Subject: Short tilting-head ratchet, 3/8 inch drive

Hello,

We supply tools to car and motorcycle workshops. Our customers keep asking for a short reversible ratchet handle with a tilting head, for bolts behind alternators and under dashboards. We expect to sell 50,000 a year and can pay up to 11 euros each, packed.

It should be no longer than 140 mm and weigh no more than 250 g. The head has to pass through a 35 mm gap, and nothing on the head may stand more than 15 mm above the socket. Some places allow only 10 degrees of swing, and every such stroke has to gain. On the way back it must not undo a loose nut, so please keep the drag below 0.1 N·m.

The head should tilt at least 80 degrees either way and stay by itself in five positions or more. One thumb must reverse the ratchet with no more than 20 N, and the setting must not change in use.

It takes ordinary sockets, so the drive square follows ISO 1174: 9.44 to 9.53 mm across flats, 11 mm long at most, with socket retention near mid-length. A 100 g socket must not drop off, yet must come off with a firm pull. The tool must still work after this drive's proof torque, 202 N·m, in both directions.

It will live in oil, grit and damp toolboxes. It should wipe clean, not rust, and keep its grease.

We know you as a hand-tool forge and machine shop. You have told us that you cannot stake steel once it is hard, and that assembly is bench work with no time for adjusting each tool.

Regards,
Purchasing, workshop tools

## Design

## What 202 N·m does in a 35 mm head

A 35 mm head leaves room for a gear of about 20 mm. At 10 mm radius, 202 N·m is 20 kN at the teeth. That force decides the mechanism. The hand's side of the same load is 2,100 N, taken 96 mm from the drive axis.

The other loads are small but pull against each other. Return drag under 0.1 N·m wants light springs and soft seals, while grit wants tight ones.

## Choosing what catches the gear

| Question | Option | Result |
|---|---|---|
| Ratchet | Six 3 mm rollers, stepless | With friction of 0.1, each is squeezed with 33 kN over 6 mm: over 11 GPa of contact pressure. Fails |
| | Two pawls, one per direction | They share the arc, so about 6 teeth work: 1,500 MPa on the flanks. No margin |
| | **One pawl, wedged to either side** | 13 teeth work in both directions: about 700 MPa |
| Tilt hold | Friction alone | 0.25 N·m at 4 mm radius and friction of 0.1 on two faces needs about 310 N of clamping, set tool by tool |
| | **Sprung ball in notches** | Nothing to adjust |
| Closing the head | Cover with screws | Threads and screws to pay for |
| | **Cover with one circlip** | One milled groove, one bought ring |
| Socket ball | Rim staked over it | Our shop cannot do this in hard steel |
| | **Pressed-in ring** | One small turned part |

The price aim decides the circlip, and it favours a pawl without a pivot pin.

## Sixty teeth for a ten-degree stroke

Forty-eight teeth step 7.5°. With an estimated 1.7° of lost motion, that leaves under a degree of the 10° stroke. Sixty teeth step 6° and leave over two. The gear is 20.5 mm over its tips and 6 mm thick.

The pawl engages 0.37 mm deep: 20,000 N / (13 × 6 × 0.37 mm²) = 690 MPa on average. The teeth at the wedge's end will carry more and bed in.

The gear runs on a 17.85 mm pilot in the head's roof and a 12.5 mm hub in the cover. Its tips have 0.15 mm to the pocket wall. The bearings allow at most 0.1 mm sideways, so the tips never rub.

## Reversing without loading the lever

The pocket narrows along two flat walls. A spring-loaded pusher in the lever holds the pawl in one wedge. Swinging the lever through 70° carries the pusher over a ridge, and it then shoves the pawl 8° round the gear into the other wedge. Working torque goes from wall to pawl to gear and bypasses the lever.

The pusher spring, of 0.3 mm wire, is compressed 2.3 mm at 1.14 N/mm, so it presses with 2.6 N in the seat and about 4.5 N on the ridge. Wire of 0.35 mm would press twice as hard over the whole stroke. It would hold the setting harder but would add return drag, and a dry lever would need about 29 N while a fastener holds the gear. The thinner wire halves all of this but the friction of the lever's O-ring. Allowing 5 N for that, the thumb needs 5 + 24 / 2 = 17 N.

The lever's bottom lip lies under a shelf of the pawl, so the lever cannot lift out and needs no fastener. The tab sits in a 0.9 mm recess to save height.

## The hinge

The head's tang is 11 mm wide in an 11.2 mm slot. A wave washer takes up the side play. At the tang's root, 63 mm from the hand's force, bending is 2,100 × 63 / (11.8 × 11² / 6) = 560 MPa. The 0.5 mm root radius roughly doubles that at the surface, close to the 1,300 MPa or so at which 42CrMo4 yields at 45 HRC, so the radius must grow. Beyond the root, the tang's flat sides and the screw's plain shank share the moment. The tang's section is smaller through the pivot bore and the notches. That section and the fork's ears must still be worked out, then confirmed on proof samples. The thread lies wholly inside one ear.

Seven notches, 30° apart, take a 5 mm ball pressed with 47 N. It rests on both edges of a notch, so it has no slack there. Leaving a notch takes 47 N × tan 31.6° × 8.5 mm = 0.25 N·m. Even the whole tool's 200 g hung 70 mm from the hinge makes only 0.14 N·m.

## Grip and mass

A plain 23.5 mm bar, as wide as the fork, would weigh about 230 g over the handle's 68.5 mm. The grip therefore narrows to waists of 11.4 and 9.5 mm, with a 14.7 mm swell between them.

## Pieces at 50,000 a year

Forging dies, moulds and a blanking die all pay at this volume.

| Piece | Material | Process | What it asks of the shape |
|---|---|---|---|
| Head | 42CrMo4, chromed | Drop forge, mill, harden, polish | Crowned sides as draft; round pocket corners |
| Handle | 42CrMo4, chromed | Drop forge, turn, mill, drill, tap, harden, polish | Turned profile of blended curves; radii at the slot floor |
| Gear and square | 42CrMo4, black | Cold forge, turn, hob, mill, drill, harden, grind | Pilot and hub below the tooth roots |
| Pawl | 42CrMo4 | Metal injection mould, harden | Flat top to sinter on |
| Lever | 42CrMo4, black | Metal injection mould | Grooves open to the parting plane |
| Pusher | C45 | Turn, drill, harden | Round section |
| Ball retainer | 11SMnPb30, black | Turn, knurl (not in the model yet), drill | Plain bore and lip |
| Cover | Spring steel, black | Blank from hard strip | One thickness, 1 mm |
| Pivot screw | 42CrMo4, black | Cold head, roll thread, harden | No undercut |
| Three springs | Spring steel | Coil, stress relieve | Clear of solid at full stroke |

Bought: 3 mm and 5 mm balls, two 50 Shore A nitrile O-rings, a DIN 472 circlip 22 x 1 and a wave washer.

## Order at the bench

1. Grease the cavity. Fit the lever's O-ring and drop the lever in from the top.
2. Feed spring, pusher and pawl in through the gear's opening.
3. Load spring and ball into the square, press in the retainer and fit the gear's O-ring.
4. Hold the pawl back and insert the gear. Add cover and circlip.
5. Put the washer in the tang's recess, and spring and ball in the handle.
6. Slide the fork over the tang and drive the screw, with locking compound.

Nothing is adjusted.

## Against the customer's list

| Target | Verdict |
|---|---|
| 140 mm long | Met: 125 mm |
| 35 mm gap | Met: 31 mm |
| 15 mm above socket | Met: 13.5 mm with the lever lifted through its play |
| 250 g | About 200 g, estimated; samples to be weighed |
| 10° stroke gains | 7.7° at worst, estimated; to be tested |
| Drag below 0.1 N·m | At most about 0.08 N·m, estimated; narrow, to be tested |
| Tilt 80°, five positions | Met: 97° each way, seven positions |
| Stays put | Met by calculation: 0.25 N·m |
| Thumb force 20 N | Estimated 3 to 9 N greased, and about 17 N when dry with a fastener holding the gear; to be tested |
| Setting keeps | Sprung into its seat; to be tested |
| ISO 1174 square | Met: 9.5 mm across flats, ball at mid-length. The length, 11 mm, is right at the limit, so its tolerance lies wholly below: 10.8 to 11 mm |
| Socket holds, pulls off | About 10 N on the ball; to be tested |
| 202 N·m both ways | Not shown: the square's skin yields and the hinge needs further sums; then to be tested |
| Grit, rust, grease | Two O-rings in the head, chrome and blacking; the cover's edge and the hinge are unsealed; to be tested |
| 11 euros | Not costed; pieces, bench time and packing must be added up before release. Circlip, unpinned pawl and moulded small parts serve it |

The soft pusher spring holds the setting less firmly than 0.35 mm wire would and may leave the lever on the ridge over a wider arc, so both must be tried on samples before release.

Weak spots still open:

- At 202 N·m the square's skin passes yield: 202,000 / (0.208 × 9.5³) = 1,130 MPa in shear, even without the ball's hole. We estimate a permanent twist below 0.1°. This must be worked out with the hole; the remedy is a harder gear, of stronger steel if need be, as no smaller hole can bring the stress below this.
- Released near its middle, the lever can stay on the ridge. With 0.35 mm wire that would be within about 18°; with the softer spring the arc may be wider. When dry, the thumb must push it home. The pawl's ridge needs steeper sides to narrow this arc, as far as the thumb's 20 N allows.
- The gear's O-ring is squeezed 10 to 17% at nominal sizes and barely touches at the loose end of the tolerances. More squeeze would use up the drag margin, so the groove's depth and the gear's end play need closer tolerances.
- Pressing in the retainer closes its lip, so the socket ball may stand only 0.43 mm proud, against 0.65 mm as drawn. Its mouth must start wider than 2.7 mm, or the press fit be lighter.

design.py (build123d, millimetres) builds the pieces and their assembly, and ends with product, the parts list, where each made piece names the folder of its shop programs. Its other words: bodies: what moves as one, the first standing still; joins: how the copies of a body hold; joints: a tree, each at 0 in the pose drawn; holds_by: the pair that keeps a setting, or hand, or load; flexible: thin and springy; stops: copies that meet at the end of a range; couples: gears, screws, belts and cables; followers: pushed along until they touch; springs: their two ends; order: each copy with the way it comes from, and how far; show: about six seconds of the product at work; stands: false if it is held, hung or bolted down; yearly: how many are made in a year; spec: the ratings, loads, sizes and flows of such a product; turn: leaves its place by turning.

FILE: design.py
"""Stubby flex-head ratchet, 3/8 inch drive, 60 teeth, with a sliding wedge pawl."""
from math import acos, cos, degrees, radians, sin, sqrt, tan

from build123d import *


# Head: origin on the drive axis, at mid-thickness
HEAD_T, NOSE_R, CROWN, EDGE_R = 11.8, 15.5, 0.8, 0.5
FLANK_R, FLANK_ANGLE, HOLLOW_R, HOLLOW_ANGLE = 85, 10, 200, 8
LEVER_X, SHOULDER_X, HINGE_X = 18, 33, 41
FAN_DEPTH, FAN_REAR_R, FAN_FRONT_R, FAN_FRONT_X = 0.9, 32, 22, 39  # the lever's recess: floor arcs, walls at 45 degrees
STEP_R = 35.2  # where the faces rise to the thicker tang
TANG_W, TANG_R, TANG_ROOT_R = 11, 6.5, 0.5
NOTCHES, NOTCH_STEP, NOTCH_R, NOTCH_DEPTH = 7, 30, 1.5, 0.9
POCKET, COVER_SEAT = (10.4, 4.8), (11, 5.4)  # teardrops: front and rear radius
POCKET_L, ROOF_T = 14.5, 2.9  # between those two centres; over the pocket
LEVER_BORE_D, LEVER_LEAD_IN = 8, 0.35
PILOT_BORE_D, PILOT_D, PILOT_DEPTH = 18, 17.85, 1.8  # the gear's upper bearing, with room for quench and plating
RING_GROOVE_D, RING_GROOVE_W, RING_T, RING_LIP = 23, 1.1, 1, 0.8  # groove for a DIN 472 circlip 22 x 1
WASHER_SEAT_D, WASHER_SEAT_DEPTH, PIVOT_BORE_D = 9.6, 0.4, 6.6
PLAY, END_PLAY, LEAD_ANGLE = 0.1, 0.1, 30  # on a diameter; along an axis; slope of the lead-ins

# Handle: origin on the hinge axis
FORK_R, FORK_T, EAR_X, EAR_R = 11.75, 13, 6.5, 6
SLOT_W, SLOT_X, SLOT_R = 11.2, 7.3, 0.5
SLOT_LEAD_IN = 1.5  # presses the wave washer down as the fork goes on
BUTT_X, BUTT_R = 68.5, 6.25
GRIP = [(12.2, FORK_R, 8), (21.5, 6.3, 15), (31.3, 5.6, 7), (35.2, 7.4, 7), (42, 7.1, 20), (52.5, 4.1, 14),
        (59, BUTT_R, 2), (BUTT_X, BUTT_R, 0.8)]  # corners of the turned profile: x, radius, rounding
RINGS_X, RING_R, RING_DEPTH = (61.3, 66.2), 0.5, 0.4
MOUTH_D = 6.6  # countersink of the threaded ear
SINK_D, SINK_Y, SHANK_SEAT_L = 8.7, 7.9, 2.4  # counterbore in the far ear; seat of the plain shank in the near ear
DETENT_BORE_D, DETENT_FLOOR_X, DETENT_BALL_D = 5.1, 22, 5

# Pivot screw
THREAD_D, SCREW_L, TIP_CHAMFER = 6, 19.5, 0.3
SHANK_D, SHANK_L, SHANK_CHAMFER, THREAD_L, PITCH = 6.5, 14.8, 0.1, 3.7, 0.75  # the plain shank crosses the tang and enters the near ear
SCREW_HEAD_D, SCREW_HEAD_H, KEY_AF, KEY_DEPTH = 8.5, 3, 4, 2  # for a 4 mm hexagon key

# Gear, in the head's coordinates
SQUARE_AF, SQUARE_L, HUB_D, SQUARE_CHAMFER = 9.5, 11, 12.5, 0.8  # ISO 1174 3/8 inch drive square
SQUARE_Z, SQUARE_ANGLE, SQUARE_ROOT_R = -6.3, 22, 0.5  # its shoulder, how it is turned, and its root radius
TEETH, TIP_R, ROOT_R, TIP_LAND, ROOT_LAND = 60, 10.25, 9.8, 0.16, 0.2  # 72 degree teeth
SEAL_ID, SEAL_CORD, SEAL_W, SEAL_DEPTH = 14, 1.5, 2, 1.25  # O-ring and its face groove
BALL_D, BALL_BORE_D, BALL_DEPTH = 3, 3.1, 6.2  # the socket ball and its blind hole
RETAINER_D, RETAINER_L, RETAINER_GRIP = 4, 2, 0.1
BALL_MOUTH_D, BALL_LIP, RETAINER_LEAD_IN = 2.7, 0.2, 0.3  # its mouth, its lip and its nose
RETAINER_BORE_D = 3.3  # leaves the ball free after the press fit has closed it
DRILL_POINT = 118

# Lever: origin on its axis, under the thumb tab, which points along +x
THROW = 35  # to each side
KNOB_D, KNOB_SEAT_D, TAB_BLEND, TAB_EDGE_R = 8.5, 8.8, 4, 0.3
TAB_L, TAB_H, TAB_TIP_H, TAB_ROOT_W, TAB_TIP_W = 10.3, 1.9, 1, 5.4, 3.6
SCOOP_R, SCOOP_AT = 3.5, (6.8, 3.6, 3.4)
NECK_SEAL_ID, NECK_CORD, NECK_D, NECK_W = 6.2, 1, 6.4, 1.3  # O-ring, and the groove that it is stretched into
LIP_T, LIP_GAP, LIP_TAIL_R = 0.9, 0.04, 1.8  # the lip under the pawl, its gap at the stops, and its rounded tail
WAIST_D, WAIST_H = 4.2, 1.3  # the groove that takes the pawl's shelf
PUSHER_BORE_D, PUSHER_FLOOR, PUSHER_Z = 3.1, 3, 1.15

# Pawl, pusher and cover
PAWL_SWING, PAWL_TEETH, PAWL_GAP = 4, 13, 0.05  # it wedges 4 degrees to either side
PAWL_TIP_R, PAWL_BACK_X, PAWL_CORNER_R = 9.88, 15, 0.5
NOTCH_X, SHELF_T, SHELF_GAP = 12.9, 1, 0.15  # the notch for the lever's lip, and the shelf over it
SEAT_R, SEAT_ARM = 1, 5.4  # the pusher's two seats, and how far the one in use lies from the lever's axis
RIDGE_X, SEAT_FLARE = 13.2, 45  # the ridge between them, and the angle of their outer walls
PUSHER_D, PUSHER_L, PUSHER_WELL_D, PUSHER_WELL_L = 3, 7.2, 2.2, 5.7
PUSHER_TIP_R, PUSHER_CONE = 0.9, 35
COVER_T = 1

# Wave washer: a stock one for a 1/4 inch shaft
WASHER_ID, WASHER_OD, WASHER_T, WASHER_H = 6.73, 9.32, 0.15, 0.76

# Springs: wire, outside diameter, active coils, free length
PUSHER_SPRING, SOCKET_SPRING, HINGE_SPRING = (0.3, 2.1, 12, 10.2), (0.45, 2.9, 4, 5.7), (0.9, 4.8, 7, 14.5)

# Worked out from the above
TOP = HEAD_T / 2
FAN_Z, ROOF_Z = TOP - FAN_DEPTH, TOP - ROOF_T
RING_Z = RING_LIP - TOP
COVER_Z = RING_Z + RING_T
FLOOR_Z = COVER_Z + COVER_T  # the cover's inner face, as the gear's O-ring presses it onto the circlip
LEDGE_Z = RING_Z + RING_GROOVE_W + COVER_T  # pushed home, the cover leaves the whole groove open
GEAR_Z0, GEAR_Z1 = FLOOR_Z + END_PLAY / 2, ROOF_Z - END_PLAY / 2
DRIVE_END_Z, BALL_Z = SQUARE_Z - SQUARE_L, SQUARE_Z - SQUARE_L / 2
FLAT = SQUARE_AF / 2
BALL_X = FLAT - BALL_LIP - sqrt(BALL_D**2 - BALL_MOUTH_D**2) / 2
BALL_FLOOR_X = FLAT - BALL_DEPTH
BALL_HOLES = (RETAINER_D, RETAINER_L), (BALL_BORE_D, BALL_DEPTH)
BARREL_D, LEVER_Z = LEVER_BORE_D - PLAY, FAN_Z + END_PLAY / 2
FOOT_Z = GEAR_Z0 + END_PLAY / 2
LEVER_FLOOR_Z = FOOT_Z + LIP_T - END_PLAY
TOOTH_STEP = 360 / TEETH
LEAN = THROW + PAWL_SWING  # of the pusher against the pawl's centre line
CROSSING = LEVER_X * sin(radians(PAWL_SWING)) / sin(radians(LEAN))  # from the lever's axis to where the two lines cross
SEAT_X = LEVER_X * cos(radians(PAWL_SWING)) - SEAT_ARM * cos(radians(LEAN))
SEAT_Y = (SEAT_ARM - CROSSING) * sin(radians(LEAN))
PUSHER_TAIL = SEAT_ARM + SEAT_R - PUSHER_L
SHELF_Z = FOOT_Z + LIP_T + SHELF_GAP
NOTCH_PITCH_R = TANG_R - NOTCH_DEPTH + NOTCH_R
CREST_X = (TANG_R**2 + NOTCH_PITCH_R**2 - NOTCH_R**2) / (2 * NOTCH_PITCH_R)
DETENT_X = CREST_X + sqrt(DETENT_BALL_D**2 / 4 - TANG_R**2 + CREST_X**2)  # the ball, resting on a notch's two edges
UP, DOWN = (Align.CENTER, Align.CENTER, Align.MIN), (Align.CENTER, Align.CENTER, Align.MAX)


def polar(r, angle):
    return r * cos(radians(angle)), r * sin(radians(angle))


def flare(length):
    return length * tan(radians(LEAD_ANGLE))


def point(d):
    """Length of a drill's point."""
    return d / 2 / tan(radians(DRILL_POINT / 2))


def nest(ball_d, spring):
    """From a ball's centre to the end of the spring that it sits in."""
    return sqrt(ball_d**2 / 4 - (spring[1] / 2 - spring[0]) ** 2)


RETAINER_BORE_L = RETAINER_L - BALL_LIP - point(RETAINER_BORE_D - BALL_MOUTH_D)
PUSHER_SPRING_L = PUSHER_FLOOR + PUSHER_TAIL + PUSHER_WELL_L
SOCKET_SPRING_L = BALL_X - nest(BALL_D, SOCKET_SPRING) - BALL_FLOOR_X
HINGE_SPRING_L = DETENT_FLOOR_X - DETENT_X - nest(DETENT_BALL_D, HINGE_SPRING)


def drilled(d, depth):
    """A blind hole with the drill's point, along +z."""
    with BuildPart() as hole:
        Cylinder(d / 2, depth, align=UP)
        with Locations((0, 0, depth)):
            Cone(d / 2, 0, point(d), align=UP)
    return hole.part


def head_outline(inset):
    with BuildSketch() as outline:
        with BuildLine():
            nose = CenterArc((0, 0), NOSE_R - inset, 180, -90)
            flank = JernArc(nose @ 1, nose % 1, FLANK_R - inset, -FLANK_ANGLE)
            hollow = JernArc(flank @ 1, flank % 1, HOLLOW_R + inset, HOLLOW_ANGLE)
            mirror(about=Plane.XZ)
            Line(hollow @ 1, ((hollow @ 1).X, -(hollow @ 1).Y))
        make_face()
    return outline.sketch


def head_body(half):
    """The teardrop with its crowned sides, which are the forging's draft."""
    with BuildPart() as body:
        loft([Pos(Z=z) * head_outline(CROWN * (z / TOP) ** 2) for z in (-half, 0, half)])
    return body.part


def tangent_angle(front, rear):
    """Direction of the normal of a teardrop's straight side."""
    return degrees(acos((front - rear) / POCKET_L))


def teardrop(front, rear):
    with BuildSketch() as drop:
        with BuildLine():
            (x, y), (u, v) = [polar(r, tangent_angle(front, rear)) for r in (front, rear)]
            ThreePointArc((x, y), (-front, 0), (x, -y))
            Line((x, -y), (POCKET_L + u, -v))
            ThreePointArc((POCKET_L + u, -v), (POCKET_L + rear, 0), (POCKET_L + u, v))
            Line((POCKET_L + u, v), (x, y))
        make_face()
    return drop.sketch


def teeth_outline(grow=0):
    tip, root = degrees(TIP_LAND / 2 / TIP_R), degrees(ROOT_LAND / 2 / ROOT_R)
    tooth = ((ROOT_R, -root), (ROOT_R, root), (TIP_R, TOOTH_STEP / 2 - tip), (TIP_R, TOOTH_STEP / 2 + tip))
    return [polar(r + grow, k * TOOTH_STEP + a) for k in range(TEETH) for r, a in tooth]


def grip_outline():
    with BuildSketch() as profile:
        Polygon((-EAR_X, 0), (BUTT_X, 0), *[corner[:2] for corner in GRIP[::-1]], (-EAR_X, FORK_R), align=None)
        for x, r, rounding in GRIP:
            fillet(profile.vertices().sort_by_distance((x, r))[0], rounding)
    return profile.sketch


def fan_recess():
    with BuildPart() as fan:
        with Locations((0, 0, FAN_Z)):
            Cone(FAN_REAR_R, FAN_REAR_R + 2, 2, align=UP)
        with Locations((FAN_FRONT_X, 0, FAN_Z)):
            Cone(FAN_FRONT_R, FAN_FRONT_R + 2, 2, align=UP, mode=Mode.INTERSECT)
    return fan.part


def make_head():
    with BuildPart() as head:
        add(head_body(TOP))
        fillet(head.edges().filter_by(Plane.XY).filter_by(GeomType.LINE, reverse=True), EDGE_R)
        split(bisect_by=Plane.YZ.offset(SHOULDER_X + 1), keep=Keep.BOTTOM)
        with BuildSketch(Plane.XZ):  # tang with its detent notches
            with Locations((HINGE_X, 0)):
                Circle(TANG_R)
                Rectangle(HINGE_X - SHOULDER_X, 2 * TANG_R, align=(Align.MAX, Align.CENTER))
                with PolarLocations(NOTCH_PITCH_R, NOTCHES, -NOTCH_STEP * (NOTCHES // 2), NOTCH_STEP * NOTCHES):
                    Circle(NOTCH_R, mode=Mode.SUBTRACT)
                Circle(PIVOT_BORE_D / 2, mode=Mode.SUBTRACT)
        extrude(amount=TANG_W / 2 + 1, both=True)
        with BuildSketch():  # shoulders and tang sides
            with Locations((SHOULDER_X + 10, TANG_W / 2 + 5), (SHOULDER_X + 10, -TANG_W / 2 - 5)):
                RectangleRounded(20, 10, TANG_ROOT_R)
        extrude(amount=HEAD_T, both=True, mode=Mode.SUBTRACT)
        with Locations(Plane.XY.offset(TOP), Plane.YX.offset(TOP)):  # both faces run out on the tang
            Cone(STEP_R, STEP_R + 1, 1, align=UP, mode=Mode.SUBTRACT)
        with Locations(Location((HINGE_X, TANG_W / 2, 0), (-90, 0, 0))):
            Hole(WASHER_SEAT_D / 2, WASHER_SEAT_DEPTH)
        add(fan_recess(), mode=Mode.SUBTRACT)
        for sizes, z in ((POCKET, ROOF_Z), (COVER_SEAT, LEDGE_Z)):
            with BuildSketch(Plane.XY.offset(z)):
                add(teardrop(*sizes))
            extrude(amount=-HEAD_T, mode=Mode.SUBTRACT)
        with Locations((LEVER_X, 0, TOP)):  # the edge of this bore's floor stops the lever's lip
            CounterBoreHole(LEVER_BORE_D / 2, KNOB_SEAT_D / 2, FAN_DEPTH, TOP - LEVER_FLOOR_Z)
        with Locations((LEVER_X, 0, FAN_Z)):  # lead-in for the O-ring
            Cone(LEVER_BORE_D / 2, LEVER_BORE_D / 2 + flare(LEVER_LEAD_IN), LEVER_LEAD_IN, align=DOWN, mode=Mode.SUBTRACT)
        with Locations((0, 0, ROOF_Z)):
            Cylinder(PILOT_BORE_D / 2, PILOT_DEPTH, align=UP, mode=Mode.SUBTRACT)
        with Locations((0, 0, RING_Z)):
            Cylinder(RING_GROOVE_D / 2, RING_GROOVE_W, align=UP, mode=Mode.SUBTRACT)
    return head.part


def make_handle():
    with BuildPart() as handle:
        with BuildSketch():
            add(grip_outline())
            with Locations([(x, BUTT_R - RING_DEPTH + RING_R) for x in RINGS_X]):
                Circle(RING_R, mode=Mode.SUBTRACT)
        revolve(axis=Axis.X)
        with BuildSketch(Plane.XZ) as side:  # the fork's flats and round ears; the flats run out at the first waist
            with Locations((GRIP[1][0] + 5, 0)):
                Rectangle(40, 30, align=(Align.MAX, Align.CENTER))
            with Locations((-EAR_X, 0)):
                RectangleRounded(BUTT_X, FORK_T, EAR_R, align=(Align.MIN, Align.CENTER), mode=Mode.SUBTRACT)
        extrude(amount=FORK_R + 1, both=True, mode=Mode.SUBTRACT)
        with BuildSketch():
            with Locations((SLOT_X, 0)):
                RectangleRounded(20, SLOT_W, SLOT_R, align=(Align.MAX, Align.CENTER))
            throat, mouth = SLOT_W / 2, SLOT_W / 2 + flare(SLOT_LEAD_IN)
            Polygon((-EAR_X, -mouth), (SLOT_LEAD_IN - EAR_X, -throat), (SLOT_LEAD_IN - EAR_X, throat), (-EAR_X, mouth), align=None)
        extrude(amount=FORK_T, both=True, mode=Mode.SUBTRACT)
        with Locations(Location((0, FORK_R, 0), (-90, 0, 0))):
            CounterBoreHole(PIVOT_BORE_D / 2, SINK_D / 2, FORK_R - SINK_Y, FORK_R + SLOT_W / 2 + SHANK_SEAT_L)
        with Locations(Location((0, -FORK_R, 0), (90, 0, 0))):  # M6 x 0.75 in the near ear
            CounterSinkHole(THREAD_D / 2, MOUTH_D / 2, FORK_R, 90)
        with Locations(Plane.YZ.offset(SLOT_X)):
            Cylinder(DETENT_BORE_D / 2, DETENT_FLOOR_X - SLOT_X, align=UP, mode=Mode.SUBTRACT)
    return handle.part


def make_gear():
    with BuildPart() as gear:
        with BuildSketch(Plane.XY.offset(GEAR_Z0)):
            Polygon(*teeth_outline(), align=None)
        extrude(amount=GEAR_Z1 - GEAR_Z0)
        with Locations((0, 0, GEAR_Z1)):
            Cylinder(PILOT_D / 2, PILOT_DEPTH - END_PLAY, align=UP)
        with Locations((0, 0, GEAR_Z0)):
            Cylinder(HUB_D / 2, GEAR_Z0 - DRIVE_END_Z, align=DOWN)
        chamfer(gear.edges().sort_by(Axis.Z)[0], SQUARE_CHAMFER)
        with BuildSketch(Plane.XY.offset(SQUARE_Z)):
            Circle(HUB_D)
            Rectangle(SQUARE_AF, SQUARE_AF, mode=Mode.SUBTRACT)
        extrude(amount=-SQUARE_L, mode=Mode.SUBTRACT)
        fillet(gear.edges().filter_by(GeomType.LINE).filter_by_position(Axis.Z, SQUARE_Z - 0.01, SQUARE_Z + 0.01), SQUARE_ROOT_R)
        with BuildSketch(Plane.XY.offset(GEAR_Z0)):  # O-ring groove
            Circle(SEAL_ID / 2 + SEAL_W)
            Circle(SEAL_ID / 2, mode=Mode.SUBTRACT)
        extrude(amount=SEAL_DEPTH, mode=Mode.SUBTRACT)
        for d, depth in BALL_HOLES:
            with Locations(Plane.ZY.offset(-FLAT) * Pos(X=BALL_Z)):
                add(drilled(d, depth), mode=Mode.SUBTRACT)
    return gear.part


def make_ball_retainer():
    """Origin on its inner end."""
    outer = (RETAINER_D + RETAINER_GRIP) / 2
    with BuildPart() as retainer:
        Cylinder(outer, RETAINER_L, align=UP)
        chamfer(retainer.edges().sort_by(Axis.Z)[0], flare(RETAINER_LEAD_IN), RETAINER_LEAD_IN, reference=retainer.faces().sort_by(Axis.Z)[0])
        Hole(BALL_MOUTH_D / 2)
        add(drilled(RETAINER_BORE_D, RETAINER_BORE_L), mode=Mode.SUBTRACT)
    return retainer.part


def make_pawl():
    """Origin on the drive axis, as it lies in mesh."""
    wall, end = tangent_angle(*POCKET) - PAWL_SWING, PAWL_TEETH * TOOTH_STEP / 2
    reach = POCKET[0] - PAWL_GAP
    tip = polar(reach / cos(radians(wall - end)), end)
    heel = (reach - PAWL_BACK_X * cos(radians(wall))) / sin(radians(wall))
    with BuildPart() as pawl:
        with BuildSketch(Plane.XY.offset(GEAR_Z0)) as plan:
            Polygon((0, 0), (tip[0], -tip[1]), (PAWL_BACK_X, -heel), (PAWL_BACK_X, heel), tip, align=None)
            fillet(plan.vertices().filter_by_position(Axis.X, 1, LEVER_X), PAWL_CORNER_R)
            Polygon(*teeth_outline(PAWL_GAP), align=None, mode=Mode.SUBTRACT)
            Circle(PAWL_TIP_R, mode=Mode.SUBTRACT)
        extrude(amount=GEAR_Z1 - GEAR_Z0)
        with BuildSketch(Plane.XY.offset(SHELF_Z + SHELF_T)):  # two curves divided by a ridge, over which the pusher snaps
            with BuildLine():
                seat = CenterArc((SEAT_X, SEAT_Y), SEAT_R, 90 + SEAT_FLARE, 90 - SEAT_FLARE)
                TangentArc(seat @ 1, (RIDGE_X, 0), tangent=seat % 1)
                outer = PolarLine(seat @ 0, 5, SEAT_FLARE)
                Line(outer @ 1, ((outer @ 1).X, 0))
                mirror(about=Plane.XZ)
            make_face()
        extrude(amount=HEAD_T, mode=Mode.SUBTRACT)
        with Locations((NOTCH_X, 0, SHELF_Z)):
            Box(5, 20, HEAD_T, align=(Align.MIN, Align.CENTER, Align.MAX), mode=Mode.SUBTRACT)
    return pawl.part


def make_lever():
    foot = FOOT_Z - LEVER_Z
    with BuildPart() as lever:
        with BuildSketch() as plan:
            Polygon((0, -TAB_ROOT_W / 2), (TAB_L, -TAB_TIP_W / 2), (TAB_L, TAB_TIP_W / 2), (0, TAB_ROOT_W / 2), align=None)
            Circle(TAB_L, mode=Mode.INTERSECT)
            Circle(KNOB_D / 2)
            fillet(plan.vertices().filter_by_position(Axis.X, 1, KNOB_D / 2), TAB_BLEND)
        extrude(amount=TAB_H)
        with BuildSketch(Plane.XZ):  # the tab falls toward its tip
            with BuildLine():
                fall = TangentArc((KNOB_D / 2, TAB_H), (TAB_L, TAB_TIP_H), tangent=(1, 0))
                Polyline(fall @ 1, (TAB_L, TAB_H + 1), (KNOB_D / 2, TAB_H + 1), fall @ 0)
            make_face()
        extrude(amount=KNOB_D, both=True, mode=Mode.SUBTRACT)
        upper = lever.edges().filter_by(lambda edge: edge.bounding_box().min.Z > TAB_TIP_H / 2)
        fillet(upper.filter_by(Axis.Y, reverse=True), TAB_EDGE_R)
        x, y, z = SCOOP_AT
        with Locations((x, y, z), (x, -y, z)):  # thumb scoops
            Sphere(SCOOP_R, rotation=(0, 90, 0), mode=Mode.SUBTRACT)
        Cylinder(NECK_D / 2, NECK_W, align=DOWN)
        with Locations((0, 0, -NECK_W)):
            Cylinder(BARREL_D / 2, -foot - LIP_T - WAIST_H - NECK_W, align=DOWN)
        with Locations((0, 0, foot + LIP_T)):
            Cylinder(WAIST_D / 2, WAIST_H, align=UP)
        with BuildSketch(Plane.XY.offset(foot)) as lip:  # its flanks meet the end of the head's pocket at either end of the throw
            Circle(BARREL_D / 2)
            for angle in (THROW, -THROW):
                with Locations(polar(POCKET_L - LEVER_X, angle)):
                    Circle(POCKET[1] - LIP_GAP, mode=Mode.INTERSECT)
            fillet(lip.vertices().sort_by(Axis.X)[-1], LIP_TAIL_R)  # clears that end in between
        extrude(amount=LIP_T)
        with Locations(Plane.YZ.offset(PUSHER_FLOOR) * Pos(Y=PUSHER_Z - LEVER_Z)):
            Cylinder(PUSHER_BORE_D / 2, BARREL_D, rotation=(0, 0, 90), align=DOWN, mode=Mode.SUBTRACT)
    return lever.part


def pusher_outline():
    """Half a section, with the tip at the origin."""
    r = PUSHER_D / 2
    with BuildSketch() as profile:
        with BuildLine():
            tip = CenterArc((-PUSHER_TIP_R, 0), PUSHER_TIP_R, 0, 90 - PUSHER_CONE)
            shoulder = (tip @ 1).X - (r - (tip @ 1).Y) / tan(radians(PUSHER_CONE))
            Polyline(tip @ 1, (shoulder, r), (-PUSHER_L, r), (-PUSHER_L, 0), (0, 0))
        make_face()
    return profile.sketch

def make_pusher():
    with BuildPart() as pusher:
        with BuildSketch(Plane.ZX.shift_origin((0, 0, PUSHER_L))):
            add(pusher_outline())
        revolve(axis=Axis.Z)
        Cylinder(PUSHER_WELL_D / 2, PUSHER_WELL_L, align=UP, mode=Mode.SUBTRACT)
    return pusher.part


def make_cover():
    """Its hole is the gear's lower bearing."""
    with BuildPart() as cover:
        with BuildSketch():
            add(teardrop(*[r - PLAY / 2 for r in COVER_SEAT]))
            Circle((HUB_D + PLAY) / 2, mode=Mode.SUBTRACT)
        extrude(amount=COVER_T)
    return cover.part

def make_pivot_screw():
    with BuildPart() as screw:
        Cylinder(SCREW_HEAD_D / 2, SCREW_HEAD_H, align=UP)
        Cylinder(THREAD_D / 2, SCREW_L, align=DOWN)
        Cylinder(SHANK_D / 2, SHANK_L, align=DOWN)
        with Locations((0, 0, -SHANK_L)):
            Cone(THREAD_D / 2, SHANK_D / 2, SHANK_CHAMFER, align=DOWN)
        ends = screw.edges().filter_by(GeomType.CIRCLE).sort_by(Axis.Z)
        chamfer([ends[0], ends[-1]], TIP_CHAMFER)
        with BuildSketch(Plane.XY.offset(SCREW_HEAD_H)):
            RegularPolygon(KEY_AF / 2, 6, major_radius=False)
        extrude(amount=-KEY_DEPTH, mode=Mode.SUBTRACT)
    return screw.part


def coil(spring, length):
    wire, outer = spring[:2]
    with BuildPart() as tube:
        Cylinder(outer / 2, length, align=UP)
        Hole(outer / 2 - wire)
    return tube.part


def make_pusher_spring():
    return coil(PUSHER_SPRING, PUSHER_SPRING_L)


def make_socket_spring():
    return coil(SOCKET_SPRING, SOCKET_SPRING_L)


def make_hinge_spring():
    return coil(HINGE_SPRING, HINGE_SPRING_L)


def make_retaining_ring():
    """DIN 472 22 x 1, as it sits in its groove."""
    with BuildPart() as ring:
        with BuildSketch():
            Circle(RING_GROOVE_D / 2)
            with Locations((-0.5, 0)):
                Circle(RING_GROOVE_D / 2 - 2, mode=Mode.SUBTRACT)
            with PolarLocations(RING_GROOVE_D / 2 - 2.1, 2, 155, 100):
                Circle(2)
                Circle(1, mode=Mode.SUBTRACT)
            Polygon((0, 0), polar(15, 166), polar(15, 194), align=None, mode=Mode.SUBTRACT)
        extrude(amount=RING_T)
    return ring.part


def make_spring_washer():
    """Three waves, at their free height, which is more than the gap."""
    rise = (WASHER_H - WASHER_T) / 2
    with BuildPart() as washer:
        with BuildLine(mode=Mode.PRIVATE):
            rims = [Spline([(*polar(d / 2, a), rise * cos(radians(3 * a))) for a in range(0, 360, 15)], periodic=True) for d in (WASHER_ID, WASHER_OD)]
        extrude(Face.make_surface_from_curves(*rims), WASHER_T, dir=(0, 0, 1))
    return washer.part


HEAD = Pos(Z=-DRIVE_END_Z)
GEAR = HEAD * Rot(Z=SQUARE_ANGLE)
HANDLE = HEAD * Pos(X=HINGE_X)
PAWL = HEAD * Rot(Z=PAWL_SWING)
LEVER = HEAD * Pos(LEVER_X, 0, LEVER_Z) * Rot(Z=-THROW)
PUSHER = LEVER * Pos(Z=PUSHER_Z - LEVER_Z) * Rot(Y=-90)  # z runs out along the pusher
SOCKET = GEAR * Pos(Z=BALL_Z) * Rot(Y=90)  # z runs out through the socket ball
DETENT = HANDLE * Rot(Y=90)  # z runs back along the handle
PIVOT = HANDLE * Rot(X=-90)  # z runs toward the screw's head

if __name__ == "__main__":
    assembly = Compound(children=[
        HEAD * make_head(),  # Head-1
        HANDLE * make_handle(),  # Handle-1
        GEAR * make_gear(),  # Gear-1
        PAWL * make_pawl(),  # Pawl-1
        LEVER * make_lever(),  # Lever-1
        PUSHER * Pos(Z=PUSHER_TAIL) * make_pusher(),  # Pusher-1
        PUSHER * Pos(Z=-PUSHER_FLOOR) * make_pusher_spring(),  # Pusher spring-1
        LEVER * Pos(Z=-NECK_W / 2) * Torus((NECK_SEAL_ID + NECK_CORD) / 2, NECK_CORD / 2),  # Lever O-ring-1
        GEAR * Pos(Z=(FLOOR_Z + GEAR_Z0 + SEAL_DEPTH) / 2) * Torus((SEAL_ID + SEAL_CORD) / 2, SEAL_CORD / 2),  # Gear O-ring-1
        HEAD * Pos(Z=COVER_Z) * make_cover(),  # Cover-1
        HEAD * Pos(Z=RING_Z) * make_retaining_ring(),  # Retaining ring-1
        SOCKET * Pos(Z=BALL_X) * Sphere(BALL_D / 2),  # Socket ball-1
        SOCKET * Pos(Z=BALL_FLOOR_X) * make_socket_spring(),  # Socket spring-1
        SOCKET * Pos(Z=FLAT - RETAINER_L) * make_ball_retainer(),  # Ball retainer-1
        PIVOT * Pos(Z=SINK_Y) * make_pivot_screw(),  # Pivot screw-1
        PIVOT * Pos(Z=((TANG_W + SLOT_W) / 2 - WASHER_SEAT_DEPTH - WASHER_T) / 2) * make_spring_washer(),  # Spring washer-1
        DETENT * Pos(Z=DETENT_X) * Sphere(DETENT_BALL_D / 2),  # Hinge ball-1
        DETENT * Pos(Z=DETENT_FLOOR_X - HINGE_SPRING_L) * make_hinge_spring(),  # Hinge spring-1
    ])


def at(place, z=0):
    return list((place * Pos(Z=z)).position)


def way(place, length=1):
    return list(Plane(place).z_dir * length)


ALLOY = "alloy steel 42CrMo4"
BLACK = "blackened steel"
X, Y, Z, BELOW = [1, 0, 0], [0, 1, 0], [0, 0, 1], [0, 0, -1]
FLEX, PUSHER_STROKE, PAWL_LIFT, DETENT_LIFT = 97, 2.2, 1, 0.6  # travels
BALL_PROUD = BALL_X + BALL_D / 2 - FLAT

product = {
    "name": "Stubby flex-head ratchet, 3/8 inch drive",
    "yearly": 50000,
    "pieces": {
        "Head": {"folder": "head", "material": ALLOY, "finish": "chrome"},
        "Handle": {"folder": "handle", "material": ALLOY, "finish": "chrome",
                   "threads": [{"male": False, "d": THREAD_D, "pitch": PITCH, "from": [0, -SLOT_W / 2 - SHANK_SEAT_L, 0], "to": [0, -FORK_R, 0]}]},
        "Gear": {"folder": "gear", "material": ALLOY, "finish": BLACK},
        "Ball retainer": {"folder": "ball_retainer", "material": "free-cutting steel 11SMnPb30", "finish": BLACK},
        "Pawl": {"folder": "pawl", "material": ALLOY, "finish": "steel"},
        "Lever": {"folder": "lever", "material": ALLOY, "finish": BLACK},
        "Pusher": {"folder": "pusher", "material": "steel C45", "finish": "steel"},
        "Cover": {"folder": "cover", "material": "spring steel", "finish": BLACK},
        "Pivot screw": {"folder": "pivot_screw", "material": ALLOY, "finish": BLACK,
                        "threads": [{"male": True, "d": THREAD_D, "pitch": PITCH, "from": [0, 0, -SCREW_L], "to": [0, 0, THREAD_L - SCREW_L]}]},
        "Pusher spring": {"folder": "pusher_spring", "material": "spring steel", "finish": "steel"},
        "Socket spring": {"folder": "socket_spring", "material": "spring steel", "finish": "steel"},
        "Hinge spring": {"folder": "hinge_spring", "material": "spring steel", "finish": "steel"},
        "Socket ball": {"bought": f"BALL {BALL_D}"},
        "Hinge ball": {"bought": f"BALL {DETENT_BALL_D}"},
        "Lever O-ring": {"bought": f"ORING {NECK_SEAL_ID}x{NECK_CORD} 50 Shore A", "material": "rubber NBR"},
        "Gear O-ring": {"bought": f"ORING {SEAL_ID}x{SEAL_CORD} 50 Shore A", "material": "rubber NBR"},
        "Retaining ring": {"bought": "internal circlip DIN 472 22 x 1", "material": "spring steel", "finish": BLACK, "flexible": True},
        "Spring washer": {"bought": "wave washer 0.265 x 0.367 x 0.006 inch", "material": "spring steel", "finish": BLACK, "flexible": True},
    },
    "bodies": {
        "handle": ["Handle-1", "Pivot screw-1", "Hinge spring-1"],
        "head": ["Head-1", "Cover-1", "Retaining ring-1", "Spring washer-1"],
        "drive": ["Gear-1", "Gear O-ring-1", "Socket spring-1", "Ball retainer-1"],
        "lever": ["Lever-1", "Lever O-ring-1", "Pusher spring-1"],
        "pusher": ["Pusher-1"], "pawl": ["Pawl-1"], "hinge ball": ["Hinge ball-1"], "socket ball": ["Socket ball-1"],
    },
    "joins": [["Retaining ring-1", "Head-1", "snap"], ["Ball retainer-1", "Gear-1", "press"],
              ["Pivot screw-1", "Handle-1", "glue"]],  # locking compound in the thread
    "joints": [
        {"name": "flex", "type": "hinge", "on": "handle", "moves": "head", "at": at(HANDLE), "axis": Y, "range": [-FLEX, FLEX],
         "holds_by": ["Hinge ball-1", "Head-1"]},
        # The wedged pawl holds the gear one way only
        {"name": "ratchet", "type": "hinge", "on": "head", "moves": "drive", "at": at(HEAD), "axis": Z, "holds_by": ["Pawl-1", "Gear-1"]},
        {"name": "reverse", "type": "hinge", "on": "head", "moves": "lever", "at": at(LEVER), "axis": Z, "range": [0, 2 * THROW],
         "holds_by": ["Pusher-1", "Pawl-1"]},
        {"name": "push", "type": "slide", "on": "lever", "moves": "pusher", "at": at(PUSHER), "axis": way(PUSHER), "range": [-PUSHER_STROKE, 0]},
        # The pawl has no pivot: it floats between gear, pusher and pocket wall, and the lever carries no torque
        {"name": "pawl", "type": "turn-slide", "on": "lever", "moves": "pawl", "at": at(PUSHER, CROSSING), "axis": way(PUSHER), "about": Z,
         "range": {"slide": [-PAWL_LIFT, 0], "turn": [-2 * LEAN, 0]}},
        {"name": "detent", "type": "slide", "on": "handle", "moves": "hinge ball", "at": at(DETENT, DETENT_X), "axis": X, "range": [0, DETENT_LIFT]},
        {"name": "grip", "type": "slide", "on": "drive", "moves": "socket ball", "at": at(SOCKET, BALL_X), "axis": way(SOCKET), "range": [-BALL_PROUD, 0],
         "holds_by": "load"},  # a socket presses the ball in flush
    ],
    # No gearing: past the ridge the pusher shoves the pawl into the other wedge, and the gear only keeps it facing the teeth
    "couples": [{"follows": "pawl.turn", "drive": "reverse", "ratio": -LEAN / THROW, "between": ["Pawl-1", "Gear-1"]}],
    "followers": [
        {"joint": "pawl.slide", "between": ["Pawl-1", "Gear-1"], "toward": 1},
        {"joint": "push", "between": ["Pusher-1", "Pawl-1"], "toward": 1},
        {"joint": "detent", "between": ["Hinge ball-1", "Head-1"], "toward": -1},
    ],
    "stops": [
        {"joint": "flex", "at": FLEX, "between": ["Handle-1", "Head-1"]},
        {"joint": "flex", "at": -FLEX, "between": ["Handle-1", "Head-1"]},
        {"joint": "reverse", "at": 0, "between": ["Lever-1", "Head-1"]},
        {"joint": "reverse", "at": 2 * THROW, "between": ["Lever-1", "Head-1"]},
        {"joint": "grip", "at": 0, "between": ["Socket ball-1", "Ball retainer-1"]},
    ],
    "springs": [
        {"copy": "Pusher spring-1", "from": ["lever", at(PUSHER, -PUSHER_FLOOR)], "to": ["pusher", at(PUSHER, PUSHER_SPRING_L - PUSHER_FLOOR)]},
        {"copy": "Socket spring-1", "from": ["drive", at(SOCKET, BALL_FLOOR_X)], "to": ["socket ball", at(SOCKET, BALL_FLOOR_X + SOCKET_SPRING_L)]},
        {"copy": "Hinge spring-1", "from": ["handle", at(DETENT, DETENT_FLOOR_X)], "to": ["hinge ball", at(DETENT, DETENT_FLOOR_X - HINGE_SPRING_L)]},
    ],
    "order": [
        {"put": ["Head-1"]},  # cavity, O-rings and tang are greased
        {"group": "lever", "steps": [{"put": ["Lever-1"]}, {"put": ["Lever O-ring-1"], "from": BELOW, "travel": 12}]},
        {"put": ["@lever"], "from": Z, "travel": 12},
        # The lever is set to its middle for spring and pusher, and the pawl is held back for the gear
        {"put": ["Pusher spring-1"], "path": [way(PUSHER, 6.8), [-7, -4, 0], [0, 0, -12]]},
        {"put": ["Pusher-1"], "path": [way(PUSHER, 4.5), [-6, -3, 0], [0, 0, -12]]},
        {"put": ["Pawl-1"], "path": [[-10, -2, 0], [0, 0, -12]]},
        {"group": "drive", "steps": [
            {"put": ["Gear-1"]},
            {"put": ["Socket spring-1"], "from": way(SOCKET), "travel": 8},
            {"put": ["Socket ball-1"], "from": way(SOCKET), "travel": 4},
            {"put": ["Ball retainer-1"], "from": way(SOCKET), "travel": 4},
            {"put": ["Gear O-ring-1"], "from": BELOW, "travel": 18}]},
        {"put": ["@drive"], "from": BELOW, "travel": 14},
        {"put": ["Cover-1"], "from": BELOW, "travel": 18},
        {"put": ["Retaining ring-1"], "from": BELOW, "travel": 16},
        {"put": ["Spring washer-1"], "from": Y, "travel": 10},
        {"group": "handle", "steps": [
            {"put": ["Handle-1"]},
            {"put": ["Hinge spring-1"], "from": [-1, 0, 0], "travel": 32},
            {"put": ["Hinge ball-1"], "from": [-1, 0, 0], "travel": 20}]},
        {"put": ["@handle"], "from": X, "travel": 16},
        {"put": ["Pivot screw-1"], "from": Y, "travel": 26},
    ],
    "show": [
        {"move": {"flex": 60}, "seconds": 1},
        {"move": {"ratchet": -90}, "seconds": 1.3, "steady": True},
        {"move": {"reverse": 2 * THROW}, "seconds": 0.6},
        {"move": {"ratchet": 0}, "seconds": 1.3, "steady": True},
        {"move": {"flex": -30}, "seconds": 1.2},
        {"move": {"flex": 0, "reverse": 0}, "seconds": 0.8},
    ],
    "spec": {
        "size": [125, 31, None], "grams": 200,
        "loads": [{"joint": "ratchet", "newton_metres": 135},
                  {"on": "Handle-1", "newtons": 1400, "way": [0, -1, 0], "at": at(DETENT, 55)}],  # the same torque, through the hinge
    },
    "stands": False,
}
